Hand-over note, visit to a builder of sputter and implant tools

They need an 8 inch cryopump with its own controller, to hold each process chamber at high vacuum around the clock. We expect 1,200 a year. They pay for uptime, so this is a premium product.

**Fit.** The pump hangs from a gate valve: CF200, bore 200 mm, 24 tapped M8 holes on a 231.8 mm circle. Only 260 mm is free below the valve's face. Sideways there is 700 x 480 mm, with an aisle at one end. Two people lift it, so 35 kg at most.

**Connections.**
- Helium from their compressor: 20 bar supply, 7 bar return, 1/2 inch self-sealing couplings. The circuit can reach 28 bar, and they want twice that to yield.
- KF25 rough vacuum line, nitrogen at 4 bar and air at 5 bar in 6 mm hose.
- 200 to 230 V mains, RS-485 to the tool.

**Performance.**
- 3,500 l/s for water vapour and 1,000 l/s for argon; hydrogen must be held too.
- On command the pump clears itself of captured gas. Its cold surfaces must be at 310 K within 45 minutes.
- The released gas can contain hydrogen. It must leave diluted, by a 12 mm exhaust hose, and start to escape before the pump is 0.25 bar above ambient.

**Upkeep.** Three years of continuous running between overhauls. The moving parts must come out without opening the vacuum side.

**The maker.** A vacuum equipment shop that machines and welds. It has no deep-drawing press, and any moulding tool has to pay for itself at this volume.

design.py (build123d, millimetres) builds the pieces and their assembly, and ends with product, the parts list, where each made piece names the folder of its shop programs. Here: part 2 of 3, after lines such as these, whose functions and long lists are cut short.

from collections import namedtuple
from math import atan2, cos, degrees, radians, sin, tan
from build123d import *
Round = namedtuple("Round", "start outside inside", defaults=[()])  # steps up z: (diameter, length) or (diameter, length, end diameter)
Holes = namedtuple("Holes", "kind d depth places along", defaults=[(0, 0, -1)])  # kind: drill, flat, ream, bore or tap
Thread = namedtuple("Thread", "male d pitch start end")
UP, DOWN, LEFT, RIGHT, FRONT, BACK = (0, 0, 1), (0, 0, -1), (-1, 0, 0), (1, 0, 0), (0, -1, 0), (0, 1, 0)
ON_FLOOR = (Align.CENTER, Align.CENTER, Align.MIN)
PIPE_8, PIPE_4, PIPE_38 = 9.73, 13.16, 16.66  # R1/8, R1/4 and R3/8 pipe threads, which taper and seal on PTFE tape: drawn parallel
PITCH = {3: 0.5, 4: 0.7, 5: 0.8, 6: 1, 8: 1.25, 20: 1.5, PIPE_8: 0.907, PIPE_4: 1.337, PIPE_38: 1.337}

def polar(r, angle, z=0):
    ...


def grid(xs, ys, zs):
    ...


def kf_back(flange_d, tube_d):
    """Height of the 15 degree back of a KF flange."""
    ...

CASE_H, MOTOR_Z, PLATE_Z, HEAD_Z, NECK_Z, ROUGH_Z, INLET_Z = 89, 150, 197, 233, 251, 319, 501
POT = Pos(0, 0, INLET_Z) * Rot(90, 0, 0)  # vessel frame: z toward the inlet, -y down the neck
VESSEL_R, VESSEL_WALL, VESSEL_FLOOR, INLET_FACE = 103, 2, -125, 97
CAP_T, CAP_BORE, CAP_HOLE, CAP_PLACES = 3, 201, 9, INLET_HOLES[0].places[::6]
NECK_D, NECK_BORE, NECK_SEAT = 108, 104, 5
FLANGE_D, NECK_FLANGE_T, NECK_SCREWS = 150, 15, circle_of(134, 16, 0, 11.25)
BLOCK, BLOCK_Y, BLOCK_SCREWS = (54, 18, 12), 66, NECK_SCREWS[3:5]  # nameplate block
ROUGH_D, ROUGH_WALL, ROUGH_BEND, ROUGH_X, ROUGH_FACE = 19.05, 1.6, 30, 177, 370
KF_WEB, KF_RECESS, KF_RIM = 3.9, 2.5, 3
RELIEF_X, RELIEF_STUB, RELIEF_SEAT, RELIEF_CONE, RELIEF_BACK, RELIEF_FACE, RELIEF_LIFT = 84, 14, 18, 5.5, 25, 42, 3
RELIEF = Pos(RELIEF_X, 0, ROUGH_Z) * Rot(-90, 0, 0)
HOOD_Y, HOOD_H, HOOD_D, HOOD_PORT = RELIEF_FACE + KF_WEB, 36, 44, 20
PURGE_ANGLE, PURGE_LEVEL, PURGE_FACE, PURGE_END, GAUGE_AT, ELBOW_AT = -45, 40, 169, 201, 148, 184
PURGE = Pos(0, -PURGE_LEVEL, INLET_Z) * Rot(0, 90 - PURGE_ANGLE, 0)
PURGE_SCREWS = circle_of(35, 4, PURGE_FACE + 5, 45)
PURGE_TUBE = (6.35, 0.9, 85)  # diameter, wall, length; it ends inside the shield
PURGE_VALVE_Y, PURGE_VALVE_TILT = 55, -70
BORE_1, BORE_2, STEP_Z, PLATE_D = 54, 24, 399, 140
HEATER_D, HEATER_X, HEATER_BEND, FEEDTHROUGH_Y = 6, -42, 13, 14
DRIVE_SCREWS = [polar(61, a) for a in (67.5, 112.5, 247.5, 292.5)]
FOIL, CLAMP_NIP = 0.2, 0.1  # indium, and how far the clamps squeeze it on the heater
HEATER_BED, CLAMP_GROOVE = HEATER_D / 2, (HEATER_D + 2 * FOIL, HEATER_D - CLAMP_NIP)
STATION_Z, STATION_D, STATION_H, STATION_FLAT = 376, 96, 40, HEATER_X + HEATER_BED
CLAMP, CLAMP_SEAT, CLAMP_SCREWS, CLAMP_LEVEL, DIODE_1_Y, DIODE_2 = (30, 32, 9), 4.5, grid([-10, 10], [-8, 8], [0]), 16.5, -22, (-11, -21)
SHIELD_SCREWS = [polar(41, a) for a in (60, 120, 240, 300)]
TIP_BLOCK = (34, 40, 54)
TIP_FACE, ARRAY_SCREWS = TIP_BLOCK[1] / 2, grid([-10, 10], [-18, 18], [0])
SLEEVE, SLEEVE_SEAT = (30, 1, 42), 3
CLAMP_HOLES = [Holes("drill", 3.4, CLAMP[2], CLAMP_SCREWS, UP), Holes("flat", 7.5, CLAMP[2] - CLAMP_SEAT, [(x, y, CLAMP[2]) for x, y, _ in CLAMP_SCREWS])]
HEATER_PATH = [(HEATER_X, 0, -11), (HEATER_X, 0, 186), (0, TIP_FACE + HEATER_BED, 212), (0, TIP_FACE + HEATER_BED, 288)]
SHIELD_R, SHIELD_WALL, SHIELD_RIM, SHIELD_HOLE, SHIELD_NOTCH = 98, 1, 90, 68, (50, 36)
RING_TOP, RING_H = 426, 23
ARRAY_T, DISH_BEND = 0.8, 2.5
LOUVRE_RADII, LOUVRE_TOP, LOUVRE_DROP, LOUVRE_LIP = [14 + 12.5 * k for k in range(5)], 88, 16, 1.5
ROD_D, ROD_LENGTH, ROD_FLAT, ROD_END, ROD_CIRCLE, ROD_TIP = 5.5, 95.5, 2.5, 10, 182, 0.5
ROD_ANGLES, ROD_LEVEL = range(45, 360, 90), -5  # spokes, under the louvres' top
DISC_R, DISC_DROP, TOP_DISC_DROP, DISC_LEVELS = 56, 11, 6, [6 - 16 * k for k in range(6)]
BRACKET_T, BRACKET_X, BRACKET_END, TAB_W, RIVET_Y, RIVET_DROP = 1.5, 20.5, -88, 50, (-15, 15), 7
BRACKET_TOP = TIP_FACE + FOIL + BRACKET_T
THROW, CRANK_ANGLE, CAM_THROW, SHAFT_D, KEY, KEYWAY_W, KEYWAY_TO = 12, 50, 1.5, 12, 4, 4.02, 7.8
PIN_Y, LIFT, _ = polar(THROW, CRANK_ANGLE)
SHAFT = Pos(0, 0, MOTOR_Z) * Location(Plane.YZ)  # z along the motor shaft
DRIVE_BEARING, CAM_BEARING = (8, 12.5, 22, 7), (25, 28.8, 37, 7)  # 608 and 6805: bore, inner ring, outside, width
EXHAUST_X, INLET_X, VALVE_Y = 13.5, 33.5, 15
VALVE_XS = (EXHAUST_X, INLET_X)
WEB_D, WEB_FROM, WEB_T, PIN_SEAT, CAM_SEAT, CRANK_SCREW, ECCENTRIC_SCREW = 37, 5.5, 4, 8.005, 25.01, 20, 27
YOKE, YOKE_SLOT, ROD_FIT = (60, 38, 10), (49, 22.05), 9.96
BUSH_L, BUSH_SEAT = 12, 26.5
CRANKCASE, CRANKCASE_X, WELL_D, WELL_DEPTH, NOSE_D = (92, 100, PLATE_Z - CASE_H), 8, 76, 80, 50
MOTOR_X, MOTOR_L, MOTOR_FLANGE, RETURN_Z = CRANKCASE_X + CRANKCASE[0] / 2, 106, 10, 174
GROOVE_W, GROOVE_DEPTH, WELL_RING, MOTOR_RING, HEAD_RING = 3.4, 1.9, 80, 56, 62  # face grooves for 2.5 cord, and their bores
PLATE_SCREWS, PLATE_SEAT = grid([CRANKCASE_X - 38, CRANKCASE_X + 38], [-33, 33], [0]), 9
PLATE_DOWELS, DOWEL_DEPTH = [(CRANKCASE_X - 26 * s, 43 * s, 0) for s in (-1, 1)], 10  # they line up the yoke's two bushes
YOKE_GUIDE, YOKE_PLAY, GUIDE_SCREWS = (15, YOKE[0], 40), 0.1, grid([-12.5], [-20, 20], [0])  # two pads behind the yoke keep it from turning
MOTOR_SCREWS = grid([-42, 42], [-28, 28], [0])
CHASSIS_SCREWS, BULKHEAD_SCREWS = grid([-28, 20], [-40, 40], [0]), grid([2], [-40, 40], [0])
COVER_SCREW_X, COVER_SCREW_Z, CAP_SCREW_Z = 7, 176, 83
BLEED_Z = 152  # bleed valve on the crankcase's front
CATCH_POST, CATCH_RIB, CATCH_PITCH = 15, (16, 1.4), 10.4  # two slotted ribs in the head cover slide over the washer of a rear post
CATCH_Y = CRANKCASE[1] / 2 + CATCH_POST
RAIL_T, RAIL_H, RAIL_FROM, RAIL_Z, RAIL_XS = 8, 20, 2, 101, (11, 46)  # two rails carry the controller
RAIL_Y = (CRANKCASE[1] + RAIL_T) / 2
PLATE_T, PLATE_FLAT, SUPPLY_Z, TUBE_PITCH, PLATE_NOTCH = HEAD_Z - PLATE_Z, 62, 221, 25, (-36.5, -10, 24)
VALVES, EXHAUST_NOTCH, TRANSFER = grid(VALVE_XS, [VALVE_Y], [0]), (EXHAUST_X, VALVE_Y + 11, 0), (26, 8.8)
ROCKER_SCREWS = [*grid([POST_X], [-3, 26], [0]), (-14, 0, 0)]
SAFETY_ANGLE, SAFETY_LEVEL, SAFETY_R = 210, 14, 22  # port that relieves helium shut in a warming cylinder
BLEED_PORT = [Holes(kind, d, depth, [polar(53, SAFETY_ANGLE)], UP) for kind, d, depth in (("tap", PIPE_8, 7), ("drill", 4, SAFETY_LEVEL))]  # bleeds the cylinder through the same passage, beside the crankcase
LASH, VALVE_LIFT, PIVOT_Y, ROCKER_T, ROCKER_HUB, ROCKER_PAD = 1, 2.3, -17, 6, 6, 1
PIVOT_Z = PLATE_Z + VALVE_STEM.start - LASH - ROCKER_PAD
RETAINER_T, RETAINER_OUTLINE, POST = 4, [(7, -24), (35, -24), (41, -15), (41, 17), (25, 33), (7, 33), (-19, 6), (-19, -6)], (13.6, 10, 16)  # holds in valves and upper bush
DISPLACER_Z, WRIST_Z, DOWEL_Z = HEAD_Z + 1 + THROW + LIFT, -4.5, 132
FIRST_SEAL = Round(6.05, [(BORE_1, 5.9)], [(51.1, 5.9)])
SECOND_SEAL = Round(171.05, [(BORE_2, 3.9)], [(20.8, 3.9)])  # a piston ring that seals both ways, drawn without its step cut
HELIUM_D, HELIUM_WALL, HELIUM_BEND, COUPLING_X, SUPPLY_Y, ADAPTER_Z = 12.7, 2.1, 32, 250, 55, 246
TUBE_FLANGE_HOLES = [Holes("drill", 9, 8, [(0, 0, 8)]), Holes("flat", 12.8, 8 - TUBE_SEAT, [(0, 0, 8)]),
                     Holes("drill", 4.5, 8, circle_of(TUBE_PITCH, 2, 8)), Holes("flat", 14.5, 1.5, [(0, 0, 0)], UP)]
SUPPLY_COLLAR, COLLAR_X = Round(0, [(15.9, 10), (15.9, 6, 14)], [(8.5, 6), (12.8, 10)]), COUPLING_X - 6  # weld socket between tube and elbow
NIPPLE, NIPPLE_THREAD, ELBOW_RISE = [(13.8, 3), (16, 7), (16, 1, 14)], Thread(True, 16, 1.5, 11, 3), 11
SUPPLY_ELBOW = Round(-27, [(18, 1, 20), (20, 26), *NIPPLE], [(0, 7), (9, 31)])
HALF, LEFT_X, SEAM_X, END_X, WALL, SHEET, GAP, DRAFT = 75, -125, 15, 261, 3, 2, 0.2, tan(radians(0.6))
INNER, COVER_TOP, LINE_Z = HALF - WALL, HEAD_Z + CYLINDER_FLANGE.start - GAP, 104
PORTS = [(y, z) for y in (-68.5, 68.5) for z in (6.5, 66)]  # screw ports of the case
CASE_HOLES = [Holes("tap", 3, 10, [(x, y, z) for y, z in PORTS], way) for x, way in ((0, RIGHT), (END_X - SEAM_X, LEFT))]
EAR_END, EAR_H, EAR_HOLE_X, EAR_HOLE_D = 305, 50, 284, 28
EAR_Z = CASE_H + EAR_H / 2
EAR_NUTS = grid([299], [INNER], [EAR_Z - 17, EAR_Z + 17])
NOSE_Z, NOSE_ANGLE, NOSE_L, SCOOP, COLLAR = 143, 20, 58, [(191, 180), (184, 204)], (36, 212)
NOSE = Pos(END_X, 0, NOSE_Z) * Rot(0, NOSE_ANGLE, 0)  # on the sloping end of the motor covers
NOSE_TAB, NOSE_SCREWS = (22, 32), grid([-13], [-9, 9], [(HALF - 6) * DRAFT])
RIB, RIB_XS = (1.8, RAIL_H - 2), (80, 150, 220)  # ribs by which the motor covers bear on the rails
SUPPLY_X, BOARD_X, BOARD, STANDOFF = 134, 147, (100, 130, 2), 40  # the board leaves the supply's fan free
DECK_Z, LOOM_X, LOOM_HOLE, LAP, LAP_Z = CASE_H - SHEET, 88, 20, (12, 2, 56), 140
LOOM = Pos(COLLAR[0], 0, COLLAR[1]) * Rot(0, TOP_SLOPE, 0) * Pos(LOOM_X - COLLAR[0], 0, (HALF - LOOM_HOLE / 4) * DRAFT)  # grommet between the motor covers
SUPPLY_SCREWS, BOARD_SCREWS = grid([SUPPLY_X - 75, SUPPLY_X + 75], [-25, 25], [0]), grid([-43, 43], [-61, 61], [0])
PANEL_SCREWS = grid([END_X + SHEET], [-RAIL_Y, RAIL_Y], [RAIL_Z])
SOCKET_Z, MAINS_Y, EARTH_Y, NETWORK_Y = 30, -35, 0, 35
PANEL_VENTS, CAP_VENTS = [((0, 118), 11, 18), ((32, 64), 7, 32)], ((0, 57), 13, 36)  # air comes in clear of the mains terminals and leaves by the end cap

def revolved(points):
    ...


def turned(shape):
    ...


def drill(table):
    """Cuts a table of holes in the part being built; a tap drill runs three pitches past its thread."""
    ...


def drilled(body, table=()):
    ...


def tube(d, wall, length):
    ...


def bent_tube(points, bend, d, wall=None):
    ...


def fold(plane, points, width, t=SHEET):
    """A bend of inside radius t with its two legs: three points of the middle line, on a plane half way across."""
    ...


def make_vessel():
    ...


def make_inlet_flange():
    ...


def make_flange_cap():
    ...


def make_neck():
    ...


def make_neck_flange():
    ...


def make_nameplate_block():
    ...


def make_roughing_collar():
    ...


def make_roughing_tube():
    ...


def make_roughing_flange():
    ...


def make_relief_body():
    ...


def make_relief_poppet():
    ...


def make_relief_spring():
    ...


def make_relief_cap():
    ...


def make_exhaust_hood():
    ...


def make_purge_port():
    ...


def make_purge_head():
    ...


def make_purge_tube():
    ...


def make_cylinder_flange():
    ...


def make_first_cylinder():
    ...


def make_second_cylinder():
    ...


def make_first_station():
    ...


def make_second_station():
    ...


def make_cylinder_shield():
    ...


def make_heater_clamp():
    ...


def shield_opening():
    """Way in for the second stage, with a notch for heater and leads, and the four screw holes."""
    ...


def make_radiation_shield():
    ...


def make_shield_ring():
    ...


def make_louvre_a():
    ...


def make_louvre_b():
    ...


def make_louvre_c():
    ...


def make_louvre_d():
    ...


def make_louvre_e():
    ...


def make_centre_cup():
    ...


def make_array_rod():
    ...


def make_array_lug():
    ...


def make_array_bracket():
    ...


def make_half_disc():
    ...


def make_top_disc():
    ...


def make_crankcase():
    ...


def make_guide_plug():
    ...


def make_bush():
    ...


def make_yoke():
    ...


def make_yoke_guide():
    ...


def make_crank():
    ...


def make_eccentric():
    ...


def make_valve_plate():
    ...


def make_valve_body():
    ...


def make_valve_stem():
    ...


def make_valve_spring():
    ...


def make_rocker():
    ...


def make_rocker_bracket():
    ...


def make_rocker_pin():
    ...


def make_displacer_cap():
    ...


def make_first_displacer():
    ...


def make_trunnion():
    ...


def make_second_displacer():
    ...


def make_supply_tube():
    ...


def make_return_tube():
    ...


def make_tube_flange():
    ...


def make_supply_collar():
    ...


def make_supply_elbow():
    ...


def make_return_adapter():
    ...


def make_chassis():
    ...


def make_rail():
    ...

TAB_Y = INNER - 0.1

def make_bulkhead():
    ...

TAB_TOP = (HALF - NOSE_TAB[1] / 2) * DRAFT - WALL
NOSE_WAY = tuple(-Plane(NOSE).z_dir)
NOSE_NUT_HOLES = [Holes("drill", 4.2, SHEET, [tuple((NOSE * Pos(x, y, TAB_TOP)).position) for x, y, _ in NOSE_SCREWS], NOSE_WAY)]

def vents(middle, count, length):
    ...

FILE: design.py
def end_panel_blank():
    x, side, tip = END_X + SHEET / 2, INNER - SHEET / 2, (NOSE * Pos(-NOSE_TAB[0], 0, TAB_TOP - SHEET / 2)).position
    knee = tip.Z - (x - tip.X) * tan(radians(NOSE_ANGLE))
    with BuildPart() as panel:
        with BuildSketch(Plane.YZ.offset(END_X)):
            Rectangle(2 * HALF, CASE_H - SHEET, align=(Align.CENTER, Align.MIN))
            Rectangle(2 * INNER - 12, CASE_H + EAR_H, align=(Align.CENTER, Align.MIN))
            with Locations((0, knee)):  # bend relief
                Rectangle(NOSE_TAB[1] + 2 * SHEET, 10, mode=Mode.SUBTRACT)
            with Locations((MAINS_Y, SOCKET_Z)):  # IEC C14 cut-out
                RectangleRounded(27.5, 32, 2, mode=Mode.SUBTRACT)
            add([vents(*row) for row in PANEL_VENTS], mode=Mode.SUBTRACT)
        extrude(amount=SHEET)
        add(fold(Plane.XZ, [(x, knee - 6), (x, knee), (tip.X, tip.Z)], NOSE_TAB[1]))
        for s in (-1, 1):
            add(fold(Plane.XY.offset(EAR_Z), [(x, s * 64), (x, s * side), (EAR_END, s * side)], EAR_H))
        fillet(panel.edges().filter_by(Axis.Y).group_by(Axis.X)[-1], 3)
        drill([Holes("drill", EAR_HOLE_D, 2 * INNER, [(EAR_HOLE_X, INNER, EAR_Z)], FRONT), Holes("drill", 4.2, 2 * INNER, EAR_NUTS, FRONT),
               Holes("drill", 3.4, SHEET, [(END_X, y, z) for y, z in PORTS], RIGHT), Holes("drill", 5, SHEET, PANEL_SCREWS, LEFT),
               Holes("drill", 4, SHEET, [(END_X, EARTH_Y, SOCKET_Z)], RIGHT), Holes("drill", 16.2, SHEET, [(END_X, NETWORK_Y, SOCKET_Z)], RIGHT)])
    return panel.part


def make_end_panel():
    return drilled(end_panel_blank(), NOSE_NUT_HOLES)


def case_section():
    with BuildSketch() as section:
        Rectangle(2 * HALF, CASE_H, align=(Align.CENTER, Align.MIN))
        with Locations((0, WALL)):
            Rectangle(2 * INNER, CASE_H, align=(Align.CENTER, Align.MIN), mode=Mode.SUBTRACT)
        fillet(section.vertices(), 1)
        with Locations(*[Pos(y, z) * Rot(0, 0, 180 * (y > 0)) for y, z in PORTS]):
            with Locations((-1, 0)):
                RectangleRounded(7, 8, 1)
            Circle(1.25, mode=Mode.SUBTRACT)
            Polygon((0, 0), polar(5, -30)[:2], polar(5, 30)[:2], align=None, mode=Mode.SUBTRACT)
    return section.sketch


def make_module_case():
    with BuildPart() as case:
        with BuildSketch(Plane.YZ):
            add(case_section())
        extrude(amount=END_X - SEAM_X)
        drill(CASE_HOLES)
    return case.part


def make_control_board():
    with BuildPart() as board:
        Box(*BOARD, align=ON_FLOOR)
        drill([Holes("drill", 3.2, BOARD[2], BOARD_SCREWS, UP)])
    return board.part


# Covers
def hood_form(inset, level, knee_x, end_z, far):
    """Drafted body of a left cover: its skin runs at level to knee_x and curves to end_z; far lies past its open side."""
    s, x = (1 if far > level else -1), LEFT_X + inset
    with BuildPart() as form:
        with BuildSketch(Plane.XZ):
            with BuildLine():
                flat = Line((SEAM_X - GAP, level + s * inset), (knee_x, level + s * (inset + (SEAM_X - knee_x) * DRAFT)))
                curve = TangentArc(flat @ 1, (x, end_z + s * inset * 0.7), tangent=flat % 1)
                Polyline(curve @ 1, (x, far - s * (SEAM_X - x) * DRAFT), (SEAM_X - GAP, far), flat @ 0)
            make_face()
        extrude(amount=2 * HALF, both=True)
        with BuildSketch():
            Polygon(*[(u, side * (HALF - inset + (u - COVER_SCREW_X) * DRAFT)) for u, side in ((2 * LEFT_X, -1), (END_X, -1), (END_X, 1), (2 * LEFT_X, 1))], align=None)
        extrude(amount=INLET_Z, both=True, mode=Mode.INTERSECT)
        fillet([e for e in form.edges() if e.center().X < SEAM_X - 1 and abs(e.center().X - knee_x) > 0.1], 1 if inset else 2)
    return form.part


def style_line():
    """Section of the shallow line along the covers' sides, about the skin."""
    with BuildSketch() as line:
        Polygon((-0.8, -0.6), (1, -1), (1, 1), (-0.8, 0.6), align=None)
    return line.sketch


HEAD_COVER_FORM, END_CAP_FORM = (COVER_TOP, -40, 219, CASE_H - 10), (0, -12, 26, CASE_H + 10)
COVER_SEAM = Plane((SEAM_X, 0, CASE_H), z_dir=(DRAFT, 0, 1))
HEAD_COVER_HOLES = [Holes("drill", 4.5, WALL + 1, [(COVER_SCREW_X, -HALF - 0.5, COVER_SCREW_Z)], BACK)]
END_CAP_HOLES = [Holes("drill", 3.4, WALL + 1, [(COVER_SCREW_X, s * (HALF + 0.5), CAP_SCREW_Z)], (0, -s, 0)) for s in (-1, 1)]


def catch_ribs():
    y = CATCH_Y + 0.5
    with BuildPart() as ribs:
        with BuildSketch(Plane((SEAM_X - GAP, y, COVER_SCREW_Z), BACK, LEFT)), GridLocations(0, CATCH_PITCH, 1, 2):
            Rectangle(*CATCH_RIB)
        extrude(amount=SEAM_X - LEFT_X, taper=-0.5)
        with BuildSketch(Plane((0, y, COVER_SCREW_Z))):  # the slot narrows on the washer
            Polygon((0, -0.55), (SEAM_X, -1.1), (SEAM_X, 1.1), (0, 0.55), align=None)
        extrude(amount=CATCH_PITCH, both=True, mode=Mode.SUBTRACT)
    return ribs.part


def head_cover():
    r = PLATE_D / 2 + 0.5
    with BuildPart() as cover:
        add(hood_form(0, *HEAD_COVER_FORM))
        add(hood_form(WALL, *HEAD_COVER_FORM) - catch_ribs(), mode=Mode.SUBTRACT)
        split(bisect_by=COVER_SEAM.offset(GAP))
        with BuildSketch(Plane.XY.offset(PLATE_Z)):  # opening round the valve plate
            Circle(r)
            Polygon((0, -r), (SEAM_X, -r - GAP), (SEAM_X, r + GAP), (0, r), align=None)
        extrude(amount=PLATE_T, mode=Mode.SUBTRACT)
        for s in (-1, 1):
            with BuildSketch(Plane((COVER_SCREW_X, s * HALF, LINE_Z), x_dir=(-DRAFT, s, 0), z_dir=(1, s * DRAFT, 0))):
                add(style_line())
            extrude(amount=2 * LEFT_X, both=True, mode=Mode.SUBTRACT)
    return cover.part


def make_head_cover():
    return drilled(head_cover(), HEAD_COVER_HOLES)


def end_cap():
    with BuildPart() as cap:
        add(hood_form(0, *END_CAP_FORM))
        add(hood_form(WALL, *END_CAP_FORM), mode=Mode.SUBTRACT)
        split(bisect_by=COVER_SEAM.offset(-GAP), keep=Keep.BOTTOM)
        with BuildSketch(Plane.YZ.offset(LEFT_X)):
            add(vents(*CAP_VENTS))
        extrude(amount=WALL, mode=Mode.SUBTRACT)
    return cap.part


def make_end_cap():
    return drilled(end_cap(), END_CAP_HOLES)


def motor_cover_form(side, inset=0):
    """Body of a motor cover, drafted from its side to the middle plane; the room inside is open below and at both ends."""
    grow = HALF * DRAFT
    x, z = SEAM_X + grow - 3 * inset, CASE_H + grow - 3 * inset
    nose = (NOSE * Pos(-NOSE_L, 0, 0)).position
    with BuildSketch() as profile:
        with BuildLine():
            ThreePointArc((nose.X, nose.Z), *SCOOP)
            Polyline(SCOOP[1], COLLAR, (COLLAR[0], COVER_TOP), (x, COVER_TOP), (x, z), (END_X + 3 * inset, z),
                     (END_X + 3 * inset, NOSE_Z - 3 * inset * tan(radians(NOSE_ANGLE))), (nose.X, nose.Z))
        make_face()
    with BuildPart() as form:
        for y in (HALF - inset, 0):
            with BuildSketch(Plane.XZ.offset(-side * y)):
                add(profile.sketch)
                if y < HALF:
                    offset(amount=(HALF - y) * DRAFT - inset, kind=Kind.INTERSECTION)
        loft(ruled=True)
    return form.part


def nose_holes(side):
    return [Holes("drill", 3.4, WALL + 1, [tuple((NOSE * Pos(x, y, z + 0.5)).position) for x, y, z in NOSE_SCREWS if y * side > 0], NOSE_WAY)]


def motor_cover(side):
    with BuildPart() as cover:
        add(motor_cover_form(side))
        add(motor_cover_form(side, WALL), mode=Mode.SUBTRACT)
        with Locations((SEAM_X, side * (INNER - LAP[1] / 2), LAP_Z)):  # lap under the head cover
            Box(*LAP)
        with BuildSketch(Plane((0, side * INNER, RAIL_Z), RIGHT, (0, -side, 0))), Locations(*grid(RIB_XS, [0], [0])):
            Rectangle(*RIB)
        extrude(amount=INNER - RAIL_Y - RAIL_T / 2 - GAP, taper=0.6)
        with BuildSketch(Plane((0, side * HALF, LINE_Z), x_dir=(0, side, 0), z_dir=RIGHT)):
            add(style_line())
        extrude(amount=EAR_END, mode=Mode.SUBTRACT)
        drill([Holes("drill", PLATE_D + 1, PLATE_T, [(0, 0, HEAD_Z)]), Holes("drill", LOOM_HOLE, WALL + 2, [Plane(LOOM).offset(1).origin], -Plane(LOOM).z_dir),
               Holes("drill", HELIUM_D + 3, 80, [(COUPLING_X, 0, RETURN_Z)], LEFT)])
    return cover.part


def make_front_cover():
    return drilled(motor_cover(-1), nose_holes(-1))


def make_rear_cover():
    return drilled(motor_cover(1), nose_holes(1))


# Bought parts
def steps(start, *outside, bore=0):
    return turned(Round(start, outside, [(bore, sum(step[1] for step in outside))] if bore else ()))


def hexagon(flats, start, length, bore=0):
    with BuildPart() as prism:
        with BuildSketch(Plane.XY.offset(start)):
            RegularPolygon(flats / 2, 6, major_radius=False)
            if bore:
                Circle(bore / 2, mode=Mode.SUBTRACT)
        extrude(amount=length)
    return prism.part


def brick(x, y, z):
    return Pos(x[0], y[0], z[0]) * Solid.make_box(x[1] - x[0], y[1] - y[0], z[1] - z[0])


def cap_screw(d, length):
    head, key = {3: (5.5, 2.5), 4: (7, 3), 5: (8.5, 4), 6: (10, 5), 8: (13, 6)}[d]
    return steps(-length, (d, length), (head, 0.9 * d), (head, 0.1 * d, 0.9 * head)) - hexagon(key, 0.45 * d, d)


def button_screw(d, length):
    return steps(-length, (d, length), (1.9 * d, 0.08 * d), (1.9 * d, 0.14 * d, 1.72 * d), (1.72 * d, 0.33 * d, 0.85 * d)) - hexagon(d / 2 + 0.5, 0.2 * d, d)


def vented(screw):
    return screw - Cylinder(0.5, 100)


def post(length):
    return hexagon(7, 0, length) + steps(-6, (4, 6)) - steps(length - 10, (4, 10))


def o_ring(bore, cord):
    return Torus((bore + cord) / 2, cord / 2)


def ring_spring():
    """Eight-sided strip under the second seal, drawn free."""
    with BuildPart() as strip:
        with BuildSketch(Plane.XY.offset(SECOND_SEAL.start + 0.2)):
            RegularPolygon(9.8, 8, major_radius=False)
            RegularPolygon(9.5, 8, major_radius=False, mode=Mode.SUBTRACT)
        extrude(amount=3.5)
    return strip.part


def bearing(bore, ring, outside, width):
    return steps(0, (ring, width), bore=bore), steps(0, (outside, width), bore=ring + 0.1)


def clip(groove, outside, thick, gap):
    return steps(0, (outside, thick), bore=groove) - brick((0, outside), (-gap / 2, gap / 2), (0, thick))


def kf_joint(flange, lip, bolt):
    """Centering ring, its O-ring, one jaw of the hinged clamp, and its swing bolt."""
    r, bore = flange / 2 + 7.5, flange / 2 - 4
    half = [(u, 4.97 + kf_back(flange, 2 * u)) for u in (bore - 1, flange / 2 + 1)]
    across = Pos(r + 8, 0, 0) * Rot(90, 0, 0)
    clamp = split(Cylinder(r, 16) + Pos(r + 3, 0) * Box(22, 18, 16), Plane.XZ.offset(1)) + Pos(-r - 4, 0, -4) * Cylinder(6, 8)
    clamp -= [revolved(half + [(u, -z) for u, z in half[::-1]]), Cylinder(bore, 16), Pos(-r - 4, 0, 4) * Cylinder(6.2, 8), Pos(r + 10, 0) * Box(11, 20, bolt + 0.4)]
    wing = across * (steps(-13, (10, 4), (bolt, 18), (11, 8), (bolt, 8)) + Pos(0, 0, 18) * Box(3, 26, 10))
    return steps(-4, (lip, 2.05), (lip + 1, KF_WEB), (lip, 2.05), bore=lip - 1), o_ring(lip + 1, 5), clamp, Part() + wing


def roughing_valve():
    """Angle valve with a KF16 seat port and a KF25 outlet; its pilot solenoid; the collar of the air fitting."""
    side = Pos(0, 0, 50) * Rot(-90, 0, 0)
    body = chamfer(brick((-21, 21), (-21, 21), (29, 114)).edges().filter_by(Axis.Z), 3) & steps(29, (44, 5, 60), (60, 80))
    body -= brick((-22, 22), (-22, 22), (87, 87.6)) - brick((-20.5, 20.5), (-20.5, 20.5), (87, 87.6))
    body += [steps(0, (30, KF_RIM), (30, kf_back(30, 20), 20), (20, 7), (29, 19)), side * steps(20, (28, 27 - kf_back(40, 28)), (28, kf_back(40, 28), 40), (40, KF_RIM))]
    body -= [steps(0, (17.2, KF_RECESS), (16, 34)), side * steps(0, (24, 50 - KF_RECESS), (26.2, KF_RECESS)), Pos(0, -21, 83) * Rot(90, 0, 0) * Cylinder(1, 4)]
    air = Pos(36, 0, 97) * Rot(0, 90, 0)
    pilot = brick((21, 36), (-9, 9), (88, 110)) + brick((21, 31), (-6, 6), (52, 88)) + air * steps(0, (11, 16), bore=6)
    return body, pilot, Part() + air * steps(16, (17, 4), bore=6)


def nitrogen_valve():
    """In-line solenoid valve: male thread at z < 0, hose socket toward +x at the far end."""
    body = steps(-8, (PIPE_8, 10), bore=4) + hexagon(14, 2, 4) + steps(6, (24, 8))
    coil = fillet(brick((-15, 15), (-13, 13), (14, 64)).edges(), 2) + Pos(14, 0, 58) * Rot(0, 90, 0) * steps(0, (11, 7), bore=6)
    return body, coil + Pos(0, 0, 33) * Rot(90, 0, 0) * Cylinder(10, 29)


def street_elbow(thread, bore, flats, reach, outlet):
    """Male thread at z < 0, outlet toward +x."""
    out = Pos(0, 0, reach) * Rot(0, 90, 0)
    body = steps(-7, (thread, 9), (flats - 2, reach - 2)) + hexagon(flats, 2, 5) + Pos(2, 0, reach) * Box(flats + 4, flats, flats)
    return body - [steps(-7, (bore, reach + 7.5 + bore / 2)), out * steps(0, (bore + 0.5, flats / 2 - 4), (outlet, 8))]


def motor():
    """Sealed motor with its return port and socket at the back, and its keyed shaft."""
    with BuildPart() as housing:
        with BuildSketch():
            RectangleRounded(CRANKCASE[1], 88, 8)
        extrude(amount=MOTOR_FLANGE)
        add(steps(-8, (NOSE_D - 0.05, 8), (88, MOTOR_L - 2), (88, 2, 84)))
        add(brick((-26, -14), (-24, -14), (MOTOR_L, MOTOR_L + 8)))
        drill([Holes("drill", 6.6, MOTOR_L, MOTOR_SCREWS, UP), Holes("drill", 15.1, 28, [(0, 0, -8)], UP),
               Holes("drill", 8, MOTOR_L + 6, [(0, 19, -8)], UP),
               Holes("drill", 9, 12, [(0, RETURN_Z - MOTOR_Z, MOTOR_L)]), Holes("drill", 4, 10, RETURN_SCREWS)])
    return housing.part, steps(WEB_FROM + 1, (SHAFT_D, 30.5), (15, 36.5)) - KEY_AT * key()  # eccentric and crank go on up to the shoulder


def key():
    return extrude(SlotOverall(28, KEY), KEY)


def power_supply():
    body = brick((-107.5, 90.5), (-57.5, 57.5), (0, 30)) + brick((90.5, 107.5), (-57.5, 57.5), (0, 1.5)) + brick((90.5, 105.5), (-55.25, 31.75), (0, 17))
    body += [Pos(99, -y, 17) * steps(0, (6.6, 2.5)) for y in TERMINALS]
    return drilled(body, [Holes("drill", 4, 4, [(x - SUPPLY_X, y, 0) for x, y, _ in SUPPLY_SCREWS], UP), Holes("flat", 58, 1, [(-69.5, 0, 30)])])


def mains_inlet():
    body = extrude(RectangleRounded(31, 36, 2), 3) + extrude(RectangleRounded(27.1, 31.6, 2.3), -24)
    body -= Pos(0, 5, 3) * extrude(Polygon((-12.3, -8.3), (12.3, -8.3), (12.3, 3.3), (7.3, 8.3), (-7.3, 8.3), (-12.3, 3.3), align=None), -16.5)
    body += [Pos(x, y, z) * Box(*size) for x, y in MAINS_PINS.values() for z, size in ((-6.5, (2, 4, 15)), (-24, (0.8, 6.3, 16)))]
    return body + extrude(Plane.XZ * Polygon((-14.75, -2.1), (-13.25, -9), (13.25, -9), (14.75, -2.1), align=None), 4, both=True)


def heater_foil():
    """It lines the clamp's groove and lies under its feet."""
    with BuildPart() as foil:
        with BuildSketch(Plane.XZ):
            Rectangle(CLAMP[0], 2 * FOIL)
            SlotOverall(2 * (CLAMP_GROOVE[1] + FOIL), CLAMP_GROOVE[0], rotation=90)
            SlotOverall(2 * HEATER_D, HEATER_D, rotation=90, mode=Mode.SUBTRACT)
        extrude(amount=CLAMP[1] / 2, both=True)
        split(bisect_by=Plane.XY)
        drill(CLAMP_HOLES[:1])
    return foil.part


def shield_foil():
    sheet = Pos(0, 0, -STATION_D / 2) * tube(2 * (SHIELD_R + FOIL), FOIL, STATION_D)
    return sheet & extrude(Plane.XZ * (split(Circle(STATION_D / 2), Plane.YZ.offset(STATION_FLAT)) - shield_opening()), VESSEL_R)


def thread(spec, x=0, y=0):
    return {"male": spec.male, "d": spec.d, "pitch": spec.pitch, "from": [x, y, spec.start], "to": [x, y, spec.end]}


def taps(table):
    return [{"male": False, "d": row.d, "pitch": PITCH[row.d], "from": p, "to": tuple(Vector(p) + Vector(row.along) * row.depth)} for row in table if row.kind == "tap" for p in row.places]


KEY_AT = Pos(-3.5, 0, 22) * Rot(0, -90, 0)
RETURN_SCREWS = grid([-TUBE_PITCH / 2, TUBE_PITCH / 2], [RETURN_Z - MOTOR_Z], [MOTOR_L])
TERMINALS, MAINS_PINS = [49.75 - 9.5 * k for k in range(9)], {"L": (-7, 3), "N": (7, 3), "PE": (0, 7)}

if __name__ == "__main__":
    flip, to_x, to_left, to_front, to_back = Rot(180, 0, 0), Rot(0, 90, 0), Rot(0, -90, 0), Rot(90, 0, 0), Rot(-90, 0, 0)
    head, neck, deck, plate = Pos(0, 0, HEAD_Z), Pos(0, 0, NECK_Z + NECK_FLANGE_T), Pos(0, 0, CASE_H), Pos(0, 0, PLATE_Z)
    inlet, louvres, hood = POT * Pos(0, 0, INLET_FACE), POT * Pos(0, 0, LOUVRE_TOP), RELIEF * Pos(0, 0, HOOD_Y)
    yoke, displacer, rough = Pos(0, 0, MOTOR_Z + LIFT), Pos(0, 0, DISPLACER_Z), Pos(ROUGH_X, 0, ROUGH_FACE + KF_WEB)
    kf16, kf40 = rough * Pos(0, 0, -KF_WEB / 2), hood * Pos(0, 0, -KF_WEB / 2) * Rot(0, 0, 40) * flip
    gauge, purge_elbow = PURGE * Pos(0, 0, GAUGE_AT) * to_x, Pos((PURGE * Pos(0, 14, ELBOW_AT)).position) * to_back * Rot(0, 0, PURGE_VALVE_TILT - 90)
    elbow_reach = PURGE_VALVE_Y - purge_elbow.position.Y
    nitrogen = [purge_elbow * Pos(11, 0, elbow_reach) * to_x * Rot(0, 0, -140), hood * Pos(HOOD_D / 2, 0, HOOD_PORT) * to_x * Rot(0, 0, 90)]
    clamps = [Pos(STATION_FLAT, 0, STATION_Z + CLAMP_LEVEL) * to_left * Rot(0, 0, 90), Pos(0, TIP_FACE, INLET_Z) * to_back]
    clamp_seats = [place * Pos(x, y, FOIL + CLAMP_SEAT) for place in clamps for x, y, _ in CLAMP_SCREWS]
    array_seats = [POT * Pos(x, y, BRACKET_TOP + ARRAY_T) for x, y, _ in ARRAY_SCREWS]
    diodes = [Pos(STATION_FLAT, DIODE_1_Y, STATION_Z + CLAMP_LEVEL) * to_left, Pos(DIODE_2[0], TIP_FACE, INLET_Z + DIODE_2[1]) * to_back]
    halves, rods = [POT, POT * Rot(0, 0, 180)], [louvres * Pos(0, 0, ROD_LEVEL) * Rot(0, 0, a) for a in ROD_ANGLES]
    rod_ends = [place * Pos(ROD_CIRCLE / 2, 0, 0) for place in rods]
    discs = [half * Pos(0, 0, z) for half in halves for z in DISC_LEVELS]
    cams = [SHAFT * Pos(s * CAM_THROW, 0, x - CAM_BEARING[3] / 2) for s, x in zip((-1, 1), VALVE_XS)]
    valves, pin, pivot = [plate * Pos(p) for p in VALVES], SHAFT * Pos(PIN_Y, LIFT), Pos(0, PIVOT_Y, PIVOT_Z) * Location(Plane.YZ)
    flanges = [Pos(PLATE_FLAT, VALVE_Y, SUPPLY_Z) * Location(Plane.YZ), SHAFT * Pos(0, RETURN_Z - MOTOR_Z, MOTOR_X + MOTOR_L)]
    supply, back_line = Pos(COUPLING_X, SUPPLY_Y, SUPPLY_Z + ELBOW_RISE), Pos(COUPLING_X, 0, ADAPTER_Z)
    board, panel = Pos(BOARD_X, 0, DECK_Z - STANDOFF) * flip, Pos(END_X + SHEET, 0, SOCKET_Z) * Location(Plane.YZ)
    earth, wye = panel * Pos(EARTH_Y, 0) * flip, Pos(-22, 128, 404) * Rot(0, -35, 0)
    rings = [earth * Pos(0, 0, SHEET + z) for z in (0, 5.2)]  # each earth ring has its own washer and nut
    well, catch = plate * Pos(0, 0, -WELL_DEPTH), Pos(COVER_SCREW_X, CATCH_Y, COVER_SCREW_Z) * to_back
    safety = plate * Rot(0, 0, SAFETY_ANGLE) * Pos(PLATE_D / 2, 0, SAFETY_LEVEL) * to_x

    m3x8, m3x10, m3x12, m4x6, m4x10, m4x12 = (button_screw(*size) for size in ((3, 8), (3, 10), (3, 12), (4, 6), (4, 10), (4, 12)))
    c3x10, c4x12, c4x16, c4x30, c4x50, c5x12, c8x40 = (cap_screw(*size) for size in ((3, 10), (4, 12), (4, 16), (4, 30), (4, 50), (5, 12), (8, 40)))
    c6x20, c6x25, c6x45, c6x50 = (cap_screw(6, length) for length in (20, 25, 45, 50))
    clamp_screw, diode_screw, shield_screw, array_screw = map(vented, (m3x12, m3x10, c4x30, c3x10))
    grip = BRACKET_T + ARRAY_T
    rivet = steps(-grip - 1.5, (1.5, 1.5, 4.4), (2.5, grip), (4.4, 1.5, 1.5))
    push_rivet, set_screw = steps(-18, (7, 2, 8.48), (8.48, 16), (15, 1), (15, 1, 13)), steps(-5, (4, 5)) - hexagon(2, -2, 2)  # the rivet's ribs are drawn plain
    clinch_3 = steps(-0.9, (4.2, 0.9), (6.3, 1.5), bore=3)
    washer_3, washer_4, on_3, on_4 = steps(0, (7, 0.6), bore=3.2), steps(0, (9, 1), bore=4.3), Pos(0, 0, 0.6), Pos(0, 0, 1)  # conical spring washers, pressed flat
    lining, cover_washer, plate_dowel, rocker_bush = heater_foil(), steps(0, (14, 1), bore=4.3), steps(0, (4.4, 0.8, 5.01), (5.01, 14.4), (5.01, 0.8, 4.4)), steps(-2.5, (7.04, 5), bore=5)
    charcoal = extrude(split(Circle(DISC_R - 2), Plane.YZ.offset(BRACKET_X + 3)), 2)
    diode, frit, standoff = steps(0, (8, 4), bore=3.2), steps(0, (16.9, 2)), hexagon(5.5, 0, STANDOFF, 3)
    bleed_valve = steps(-7, (PIPE_8, 9), (9, 11)) + hexagon(11, 2, 6) - hexagon(4, 9, 5)
    (motor_housing, motor_shaft), (rough_body, rough_pilot, rough_collar), (gas_valve, gas_coil) = motor(), roughing_valve(), nitrogen_valve()
    (drive_inner, drive_outer), (cam_inner, cam_outer) = bearing(*DRIVE_BEARING), bearing(*CAM_BEARING)
    small, large = kf_joint(30, 17, 5), kf_joint(55, 41, 6)
    y_fitting = steps(14, (13, 19), (9, 1), (12, 2), bore=6) + [Pos(x, 0) * steps(0, (12, 2), (9, 1), (13.2, 17), bore=6) for x in (-6.5, 6.5)] + [Pos(x, 0, 25) * to_front * steps(-5, (8, 10), bore=3.2) for x in (-9.5, 9.5)]
    half_disc, bracket, lug, rod, clamp, bush, rail = make_half_disc(), make_array_bracket(), make_array_lug(), make_array_rod(), make_heater_clamp(), make_bush(), make_rail()
    valve_body, valve_stem, valve_spring, rocker, tube_flange = make_valve_body(), make_valve_stem(), make_valve_spring(), make_rocker(), make_tube_flange()

    assembly = Compound(children=[
        POT * make_vessel(),  # Vessel-1
        inlet * make_inlet_flange(),  # Inlet flange-1
        inlet * make_flange_cap(),  # Flange cap-1
        *[inlet * Pos(x, y, CAP_T) * push_rivet for x, y, _ in CAP_PLACES[::2]],  # Push rivet
        Pos(0, 0, NECK_Z + NECK_SEAT) * make_neck(),  # Neck-1
        neck * make_neck_flange(),  # Neck flange-1
        Pos(0, 0, NECK_Z + 1.15) * o_ring(NECK_BORE, 3),  # Neck O-ring-1
        neck * Pos(0, BLOCK_Y) * make_nameplate_block(),  # Nameplate block-1
        *[neck * Pos(p) * c6x25 for p in NECK_SCREWS if p not in BLOCK_SCREWS],  # Neck screw
        *[neck * Pos(x, y, BLOCK[2] + 13) * c6x50 for x, y, _ in BLOCK_SCREWS],  # Block screw
        *[neck * Pos(x, y, BLOCK[2]) * hexagon(10, 0, 5.2, 6) for x, y, _ in BLOCK_SCREWS],  # Block nut
        Pos(0, 0, ROUGH_Z) * to_x * make_roughing_collar(),  # Roughing collar-1
        Pos(0, 0, ROUGH_Z) * make_roughing_tube(),  # Roughing tube-1
        Pos(ROUGH_X, 0, ROUGH_FACE) * flip * make_roughing_flange(),  # Roughing flange-1
        kf16 * small[0],  # Small centering ring-1
        kf16 * small[1],  # Small centering seal-1
        *[kf16 * side * small[2] for side in (Pos(), flip)],  # Small clamp
        kf16 * small[3],  # Small clamp bolt-1
        rough * rough_body,  # Roughing valve-1
        rough * rough_pilot,  # Pilot solenoid-1
        rough * rough_collar,  # Air collar-1
        RELIEF * make_relief_body(),  # Relief body-1
        RELIEF * Pos(0, 0, RELIEF_SEAT) * make_relief_poppet(),  # Relief poppet-1
        RELIEF * Pos(0, 0, RELIEF_SEAT + 3.15) * o_ring(11.5, 2.5),  # Relief O-ring-1
        RELIEF * Pos(0, 0, RELIEF_BACK) * make_relief_spring(),  # Relief spring-1
        RELIEF * Pos(0, 0, RELIEF_FACE - KF_RECESS) * make_relief_cap(),  # Relief cap-1
        kf40 * large[0],  # Large centering ring-1
        kf40 * large[1],  # Large centering seal-1
        *[kf40 * side * large[2] for side in (Pos(), flip)],  # Large clamp
        kf40 * large[3],  # Large clamp bolt-1
        hood * make_exhaust_hood(),  # Exhaust hood-1
        hood * Pos(0, 0, HOOD_H) * Rot(0, 0, -40) * street_elbow(PIPE_4, 8.5, 18, 16, 12),  # Exhaust elbow-1
        PURGE * make_purge_port(),  # Purge port-1
        PURGE * Pos(0, 0, PURGE_FACE - 0.95) * o_ring(21, 2.5),  # Purge O-ring-1
        PURGE * make_purge_head(),  # Purge head-1
        PURGE * Pos(0, 0, PURGE_FACE + 1 - PURGE_TUBE[2]) * make_purge_tube(),  # Purge tube-1
        *[PURGE * Pos(p) * c3x10 for p in PURGE_SCREWS],  # Purge screw
        PURGE * Pos(0, 0, PURGE_END) * (steps(-6.4, (PIPE_38, 7.4), (14, 21), (19, 6)) + hexagon(24, 1, 7)),  # Burst disc-1
        gauge * steps(10, (PIPE_8, 10), (17, 6), (22, 18), (21, 10), (22, 14)),  # Vacuum gauge-1
        gauge * steps(44, (22, 10), bore=21),  # Gauge band-1
        purge_elbow * street_elbow(PIPE_8, 4.5, 14, elbow_reach, PIPE_8),  # Purge elbow-1
        nitrogen[0] * gas_valve,  # Nitrogen valve-1
        nitrogen[0] * gas_coil,  # Valve coil-1
        nitrogen[1] * gas_valve,  # Hood valve-1
        nitrogen[1] * gas_coil,  # Hood coil-1
        wye * y_fitting,  # Y fitting-1
        head * make_cylinder_flange(),  # Cylinder flange-1
        head * make_first_cylinder(),  # First cylinder-1
        Pos(0, 0, STEP_Z) * make_second_cylinder(),  # Second cylinder-1
        Pos(0, 0, STATION_Z) * make_first_station(),  # First station-1
        Pos(0, 0, INLET_Z) * make_second_station(),  # Second station-1
        Pos(0, 0, INLET_Z - TIP_BLOCK[2] / 2 + SLEEVE_SEAT - SLEEVE[2]) * make_cylinder_shield(),  # Cylinder shield-1
        head * bent_tube(HEATER_PATH, HEATER_BEND, HEATER_D),  # Heater-1
        *[place * lining for place in clamps],  # Heater foil
        *[place * Pos(0, 0, FOIL) * clamp for place in clamps],  # Heater clamp
        *[place * washer_3 for place in clamp_seats],  # Clamp washer
        *[place * on_3 * clamp_screw for place in clamp_seats],  # Clamp screw
        head * Pos(HEATER_X, FEEDTHROUGH_Y) * steps(-4, (9.5, 32)),  # Feedthrough-1
        *[place * diode for place in diodes],  # Diode
        *[place * Pos(0, 0, 4) * washer_3 for place in diodes],  # Diode washer
        *[place * Pos(0, 0, 4) * on_3 * diode_screw for place in diodes],  # Diode screw
        POT * shield_foil(),  # Shield foil-1
        POT * make_radiation_shield(),  # Radiation shield-1
        Pos(0, 0, RING_TOP) * make_shield_ring(),  # Shield ring-1
        *[Pos(x, y, RING_TOP) * washer_4 for x, y, _ in SHIELD_SCREWS],  # Shield washer
        *[Pos(x, y, RING_TOP) * on_4 * shield_screw for x, y, _ in SHIELD_SCREWS],  # Shield screw
        *[place * Pos(0, 0, -ROD_FLAT / 2) * lug for place in rod_ends],  # Array lug
        *[place * rod for place in rods],  # Array rod
        *[place * Pos(0, 0, ROD_FLAT / 2) * washer_3 for place in rod_ends],  # Rod washer
        *[place * Pos(0, 0, ROD_FLAT / 2) * on_3 * c3x10 for place in rod_ends],  # Rod screw
        louvres * make_centre_cup(),  # Centre cup-1
        louvres * make_louvre_a(),  # Louvre A-1
        louvres * make_louvre_b(),  # Louvre B-1
        louvres * make_louvre_c(),  # Louvre C-1
        louvres * make_louvre_d(),  # Louvre D-1
        louvres * make_louvre_e(),  # Louvre E-1
        POT * Pos(0, 0, TIP_FACE) * drilled(Box(TIP_BLOCK[0], TIP_BLOCK[2], FOIL, align=ON_FLOOR), [Holes("drill", 3.4, FOIL, ARRAY_SCREWS, UP)]),  # Array foil-1
        *[place * bracket for place in halves],  # Array bracket
        *[place * half_disc for place in discs],  # Half disc
        *[place * charcoal for place in discs],  # Charcoal
        *[place * Pos(BRACKET_X + ARRAY_T, y, -RIVET_DROP) * to_x * rivet for place in discs for y in RIVET_Y],  # Rivet
        POT * Pos(0, 0, BRACKET_TOP + ARRAY_T) * make_top_disc(),  # Top disc-1
        *[place * washer_3 for place in array_seats],  # Array washer
        *[place * on_3 * array_screw for place in array_seats],  # Array screw
        deck * make_crankcase(),  # Crankcase-1
        deck * make_guide_plug(),  # Guide plug-1
        deck * Pos(0, 0, 0.75) * o_ring(21, 2),  # Plug O-ring-1
        deck * Pos(0, 0, BUSH_SEAT - BUSH_L) * bush,  # Bush-1
        plate * bush,  # Bush-2
        plate * Pos(0, 0, BUSH_L) * steps(0.05, (12, 3.9), bore=ROD_FIT),  # Rod seal-1
        plate * Pos(0, 0, BUSH_L + 2) * o_ring(11.5, 2.5),  # Rod seal energiser-1
        yoke * make_yoke(),  # Yoke-1
        well * make_yoke_guide(),  # Yoke guide-1
        *[well * Pos(x, y, YOKE_GUIDE[2]) * washer_4 for x, y, _ in GUIDE_SCREWS],  # Guide washer
        *[well * Pos(x, y, YOKE_GUIDE[2]) * on_4 * c4x50 for x, y, _ in GUIDE_SCREWS],  # Guide screw
        SHAFT * Pos(0, 0, MOTOR_X) * motor_housing,  # Motor-1
        SHAFT * motor_shaft,  # Motor shaft-1
        SHAFT * Pos(0, 0, MOTOR_X - GROOVE_DEPTH / 2) * o_ring(MOTOR_RING + 1, 2.5),  # Motor O-ring-1
        *[SHAFT * Pos(y, z, MOTOR_X + MOTOR_FLANGE) * c6x20 for y, z, _ in MOTOR_SCREWS],  # Motor screw
        SHAFT * KEY_AT * key(),  # Key-1
        SHAFT * make_crank(),  # Crank-1
        SHAFT * Pos(CAM_THROW, 0) * make_eccentric(),  # Eccentric-1
        *[SHAFT * Pos(0, 0, x) * way * Pos(0, 0, SHAFT_D / 2 + 5) * set_screw for x, way in ((ECCENTRIC_SCREW, to_back), (ECCENTRIC_SCREW, to_x), (CRANK_SCREW, to_back))],  # Set screw
        pin * Pos(0, 0, -3.5) * drive_inner,  # Drive bearing inner-1
        pin * Pos(0, 0, -3.5) * drive_outer,  # Drive bearing outer-1
        pin * Pos(0, 0, -4.35) * clip(7.6, 11, 0.8, 1.5),  # Circlip-1
        *[place * cam_inner for place in cams],  # Valve bearing inner
        *[place * cam_outer for place in cams],  # Valve bearing outer
        plate * make_valve_plate(),  # Valve plate-1
        safety * (steps(-7, (PIPE_8, 9), (13, 22)) + hexagon(14, 2, 8)),  # Helium relief valve-1
        plate * Pos(BLEED_PORT[0].places[0]) * flip * bleed_valve,  # Bleed valve-1
        Pos(CRANKCASE_X, -CRANKCASE[1] / 2, BLEED_Z) * to_front * bleed_valve,  # Bleed valve-2
        supply * Pos(0, 0, SUPPLY_ELBOW.start) * flip * bleed_valve,  # Bleed valve-3
        plate * Pos(CRANKCASE_X, 0, -GROOVE_DEPTH / 2) * o_ring(WELL_RING + 1, 2.5),  # Crankcase O-ring-1
        head * Pos(0, 0, -GROOVE_DEPTH / 2) * o_ring(HEAD_RING + 1, 2.5),  # Plate O-ring-1
        *[plate * Pos(x, y, -DOWEL_DEPTH) * plate_dowel for x, y, _ in PLATE_DOWELS],  # Plate dowel
        *[head * Pos(x, y, -PLATE_SEAT) * c8x40 for x, y, _ in PLATE_SCREWS],  # Plate screw
        *[plate * Pos(p) * flip * c6x45 for p in DRIVE_SCREWS],  # Drive screw
        *[place * valve_body for place in valves],  # Valve body

        *[place * valve_stem for place in valves],  # Valve stem
        *[place * Pos(0, 0, 20) * valve_spring for place in valves],  # Valve spring
        *[place * Pos(0, 0, 15) * o_ring(9.5, 1.5) for place in valves],  # Seat O-ring
        valves[1] * Pos(0, 0, 4) * o_ring(14.5, 1.5),  # Inlet O-ring-1
        valves[1] * Pos(0, 0, 2) * o_ring(3.5, 1.5),  # Stem O-ring-1
        plate * make_rocker_bracket(),  # Rocker bracket-1
        *[plate * Pos(x, y, -RETAINER_T) * flip * washer_4 for x, y, _ in ROCKER_SCREWS],  # Rocker washer
        *[plate * Pos(x, y, -RETAINER_T) * flip * on_4 * c4x12 for x, y, _ in ROCKER_SCREWS],  # Rocker screw
        *[pivot * Pos(0, 0, x) * rocker for x in VALVE_XS],  # Rocker
        *[pivot * Pos(0, 0, x) * rocker_bush for x in VALVE_XS],  # Rocker bush
        pivot * make_rocker_pin(),  # Rocker pin-1
        pivot * Pos(0, 0, 9.6) * clip(4, 9, 0.7, 3.3),  # E-clip-1
        displacer * make_displacer_cap(),  # Displacer cap-1
        displacer * Pos(0, 10, WRIST_Z) * to_front * steps(0, (4.08, 5), (4, 15)),  # Collar pin-1
        displacer * make_first_displacer(),  # First displacer-1
        displacer * turned(FIRST_SEAL),  # First seal-1
        displacer * Pos(0, 0, 9) * o_ring(47.5, 2),  # Seal expander-1
        displacer * steps(22, (42.3, 92)),  # Screen pack-1
        displacer * make_trunnion(),  # Trunnion-1
        displacer * Pos(0, 20, DOWEL_Z) * to_front * steps(0, (5.08, 14), (5, 26)),  # Dowel-1
        displacer * turned(SECOND_SEAL),  # Second seal-1
        displacer * ring_spring(),  # Expander spring-1
        displacer * make_second_displacer(),  # Second displacer-1
        *[displacer * Pos(0, 0, z) * frit for z in (184, 260)],  # Porous disc
        displacer * steps(186, (16.9, 74)),  # Lead shot-1
        Pos(0, 0, SUPPLY_Z) * make_supply_tube(),  # Supply tube-1
        Pos(0, 0, RETURN_Z) * make_return_tube(),  # Return tube-1
        *[place * tube_flange for place in flanges],  # Tube flange
        *[place * Pos(0, 0, 0.75) * o_ring(10.5, 2) for place in flanges],  # Tube O-ring
        *[place * Pos(p) * c4x16 for place in flanges for p in TUBE_FLANGE_HOLES[2].places],  # Tube screw
        Pos(COLLAR_X, SUPPLY_Y, SUPPLY_Z) * to_left * make_supply_collar(),  # Supply collar-1
        supply * make_supply_elbow(),  # Supply elbow-1
        back_line * make_return_adapter(),  # Return adapter-1
        supply * (steps(0, (22, 24), (28, 20)) + hexagon(25, 2, 9) + hexagon(30, 26, 15) - steps(0, (16, 12), (9, 10)) - steps(32, (24, 12))),  # Supply coupling-1
        back_line * (steps(0, (19, 34), (22, 21)) + hexagon(22, 0, 8) + hexagon(22, 18, 6) - steps(0, (16, 12), (9, 10)) - steps(52, (14, 3))),  # Return coupling-1
        deck * make_chassis(),  # Chassis-1
        *[Pos(x, y, DECK_Z) * flip * c5x12 for x, y, _ in CHASSIS_SCREWS],  # Chassis screw
        *[Pos(x, y, DECK_Z - SHEET) * flip * c5x12 for x, y, _ in BULKHEAD_SCREWS],  # Chassis screw
        *[Pos(0, s * RAIL_Y, RAIL_Z) * rail for s in (-1, 1)],  # Rail
        *[Pos(x, s * (RAIL_Y + RAIL_T / 2), RAIL_Z) * way * c6x20 for s, way in ((-1, to_front), (1, to_back)) for x in RAIL_XS],  # Rail screw
        Pos() * make_bulkhead(),  # Bulkhead-1
        Pos() * make_end_panel(),  # End panel-1
        *[Pos(COVER_SCREW_X, s * (TAB_Y - SHEET), CAP_SCREW_Z) * way * clinch_3 for s, way in ((-1, to_back), (1, to_front))],  # Cap nut
        *[NOSE * Pos(x, y, TAB_TOP - SHEET) * flip * clinch_3 for x, y, _ in NOSE_SCREWS],  # Nose nut
        *[Pos(p) * to_x * m4x12 for p in PANEL_SCREWS],  # Panel screw
        *[Pos(x, s * (y - SHEET), z) * way * clinch_3 for s, way in ((1, to_front), (-1, to_back)) for x, y, z in EAR_NUTS],  # Ear nut
        Pos(SEAM_X, 0, 0) * make_module_case(),  # Module case-1
        *[Pos(x, y, z) * way * m3x10 for x, way in ((END_X + SHEET, to_x), (SEAM_X - SHEET, to_left)) for y, z in PORTS],  # Case screw
        Pos(SUPPLY_X, 0, DECK_Z) * flip * power_supply(),  # Power supply-1
        *[deck * Pos(x, y, 0.8) * m4x6 for x, y, _ in SUPPLY_SCREWS],  # Supply screw
        *[deck * Pos(p) * steps(0, (9, 0.8), bore=4.3) for p in SUPPLY_SCREWS],  # Supply washer
        board * make_control_board(),  # Control board-1
        *[board * Pos(p) * flip * standoff for p in BOARD_SCREWS],  # Standoff
        *[deck * Pos(BOARD_X + x, y) * m3x8 for x, y, _ in BOARD_SCREWS],  # Standoff screw
        *[board * Pos(x, y, BOARD[2]) * m3x8 for x, y, _ in BOARD_SCREWS],  # Board screw
        panel * Pos(MAINS_Y, 0) * mains_inlet(),  # Mains inlet-1
        panel * Pos(NETWORK_Y, 0) * (steps(-15, (16, 15), (20, 4)) - steps(-5, (12, 9), bore=8.4)),  # Network socket-1
        panel * Pos(NETWORK_Y, 0) * hexagon(19, -5, 3, 16),  # Socket nut-1
        earth * steps(0, (4, 16)),  # Earth stud-1
        *[place * Pos(0, 0, 1) * washer_4 for place in rings],  # Earth washer
        *[place * Pos(0, 0, 1) * on_4 * hexagon(7, 0, 3.2, 4) for place in rings],  # Earth nut
        Pos() * make_front_cover(),  # Front cover-1
        Pos() * make_rear_cover(),  # Rear cover-1
        LOOM * steps(-WALL - 2, (25, 2), (LOOM_HOLE, WALL), (25, 2), bore=15),  # Grommet-1
        *[NOSE * Pos(p) * m3x8 for p in NOSE_SCREWS],  # Nose screw
        Pos() * make_head_cover(),  # Head cover-1
        Pos(COVER_SCREW_X, -CRANKCASE[1] / 2, COVER_SCREW_Z) * to_front * post(22),  # Cover post-1
        Pos(COVER_SCREW_X, -HALF, COVER_SCREW_Z) * to_front * Pos(0, 0, 0.04) * cover_washer,  # Cover washer-1
        Pos(COVER_SCREW_X, -HALF, COVER_SCREW_Z) * to_front * Pos(0, 0, 1.04) * m4x10,  # Cover screw-1
        catch * Pos(0, 0, -CATCH_POST) * post(CATCH_POST),  # Catch post-1
        catch * cover_washer,  # Cover washer-2
        catch * Pos(0, 0, 1) * m4x10,  # Cover screw-2
        Pos() * make_end_cap(),  # End cap-1
        *[Pos(COVER_SCREW_X, s * HALF, CAP_SCREW_Z) * way * m3x8 for s, way in ((-1, to_front), (1, to_back))],  # Cap screw
    ])

    def made(material, finish, *names, **more):
        return {name: {"folder": name.lower().replace(" ", "_"), "material": material, "finish": finish, **more} for name in names}

    def unit(what, material, finish, grams, *threads):
        return {"bought": what, "material": material, "finish": finish, "grams": grams, **({"threads": list(threads)} if threads else {})}

    def standard(finish, material, **sizes):
        return {name.replace("_", " ").replace("O ring", "O-ring"): {"bought": size, "finish": finish, "material": material} for name, size in sizes.items()}

    def copies(name, last, first=1):
        return [f"{name}-{k}" for k in range(first, last + 1)]

    def put(names, way=None, travel=40, **more):
        names = [n if n[0] == "@" or n[-1].isdigit() else n + "-1" for n in ([names] if isinstance(names, str) else names)]
        return {"put": names, **({"from": tuple(way), "travel": travel} if way is not None else {}), **more}

    def group(name, *members):
        return {"group": name, "steps": list(members)}

    def joined(how, *pairs):
        return [[n if n[-1].isdigit() else n + "-1" for n in pair] + [how] for pair in pairs]

    def closed(name, place, gape, away):  # a KF clamp is one hinged unit that swings shut; here its jaws and bolt come one by one
        return [*[put(f"{name}-{k}", path=[tuple(Plane(place).y_dir * s * gape), away]) for k, s in ((1, -1), (2, 1))], put(f"{name} bolt", Plane(place).x_dir, 15)]

    def at(place, *point):
        return tuple((place * Pos(*point)).position)

    steel, copper, alloy, stainless, plastic = "stainless steel 304L", "copper OFHC", "aluminium 6061-T6", "stainless steel 304", "PC-ABS V0"
    cones = [f"Louvre {k}" for k in "ABCDE"]
    male_pipe = thread(Thread(True, PIPE_8, PITCH[PIPE_8], 2, -7))
    motor_name = "cold head stepper motor in a 28 bar helium housing, 24 V 2 A, 4.5 N m, keyed shaft 12"
    rough_name = "vacuum angle valve KF16 to KF25, air to open, spring shut, with pilot solenoid 24 V 1 W"
    gas_name, gauge_name = "solenoid valve 2/2 for nitrogen, vacuum tight, orifice 1.2, R1/8, 6 mm push-in, 24 V 6 W", "thermocouple vacuum gauge tube R1/8, 20 mA"
    hood_name = "solenoid valve 2/2 for nitrogen, open without current, for continuous duty, orifice 1.2, R1/8, 6 mm push-in, 24 V 6 W"
    socket_name, rod_seal_name = "RS-485 panel socket M12 A, 5 solder cups, M16 nut, 60 V 4 A", "PTFE rod seal 10 x 16 x 4 with O-ring energiser"
    ring_name = "filled PTFE piston ring 19 x 24 x 3.9, step cut, with stainless expander spring"
    pieces = {
        **made(steel, "polished stainless", "Vessel", "Inlet flange", "Neck", "Neck flange", "Roughing collar", "Roughing tube", "Roughing flange", "Relief body", "Purge port"),
        **made(steel, "stainless", "Relief poppet", "Relief cap", "Exhaust hood", "Purge head", "Purge tube", "Cylinder flange", "First cylinder", "Second cylinder",
               "Supply tube", "Return tube", "Tube flange", "Supply collar", "Supply elbow", "Return adapter", "Trunnion"),
        **made(copper, "nickel", "First station", "Second station", "Cylinder shield", "Heater clamp", "Array lug", "Array rod", "Centre cup", *cones, "Array bracket", "Half disc", "Top disc"),
        **made(copper, "nickel", "Radiation shield", inside="black paint"),
        **made(alloy, "aluminium", "Nameplate block", "Shield ring", "Crankcase", "Guide plug", "Rocker bracket", "Displacer cap", "Rail"),
        **made(alloy, "black anodised", "Valve plate"),
        **made("stainless steel 440C", "ground steel", "Valve stem", "Rocker", "Rocker pin"),
        **made("case-hardening steel 16MnCr5", "ground steel", "Yoke"),
        **made("alloy steel 42CrMo4", "ground steel", "Crank", "Eccentric"),
        **made("phenolic laminate", "#6b3a22 plastic", "First displacer", "Second displacer"),
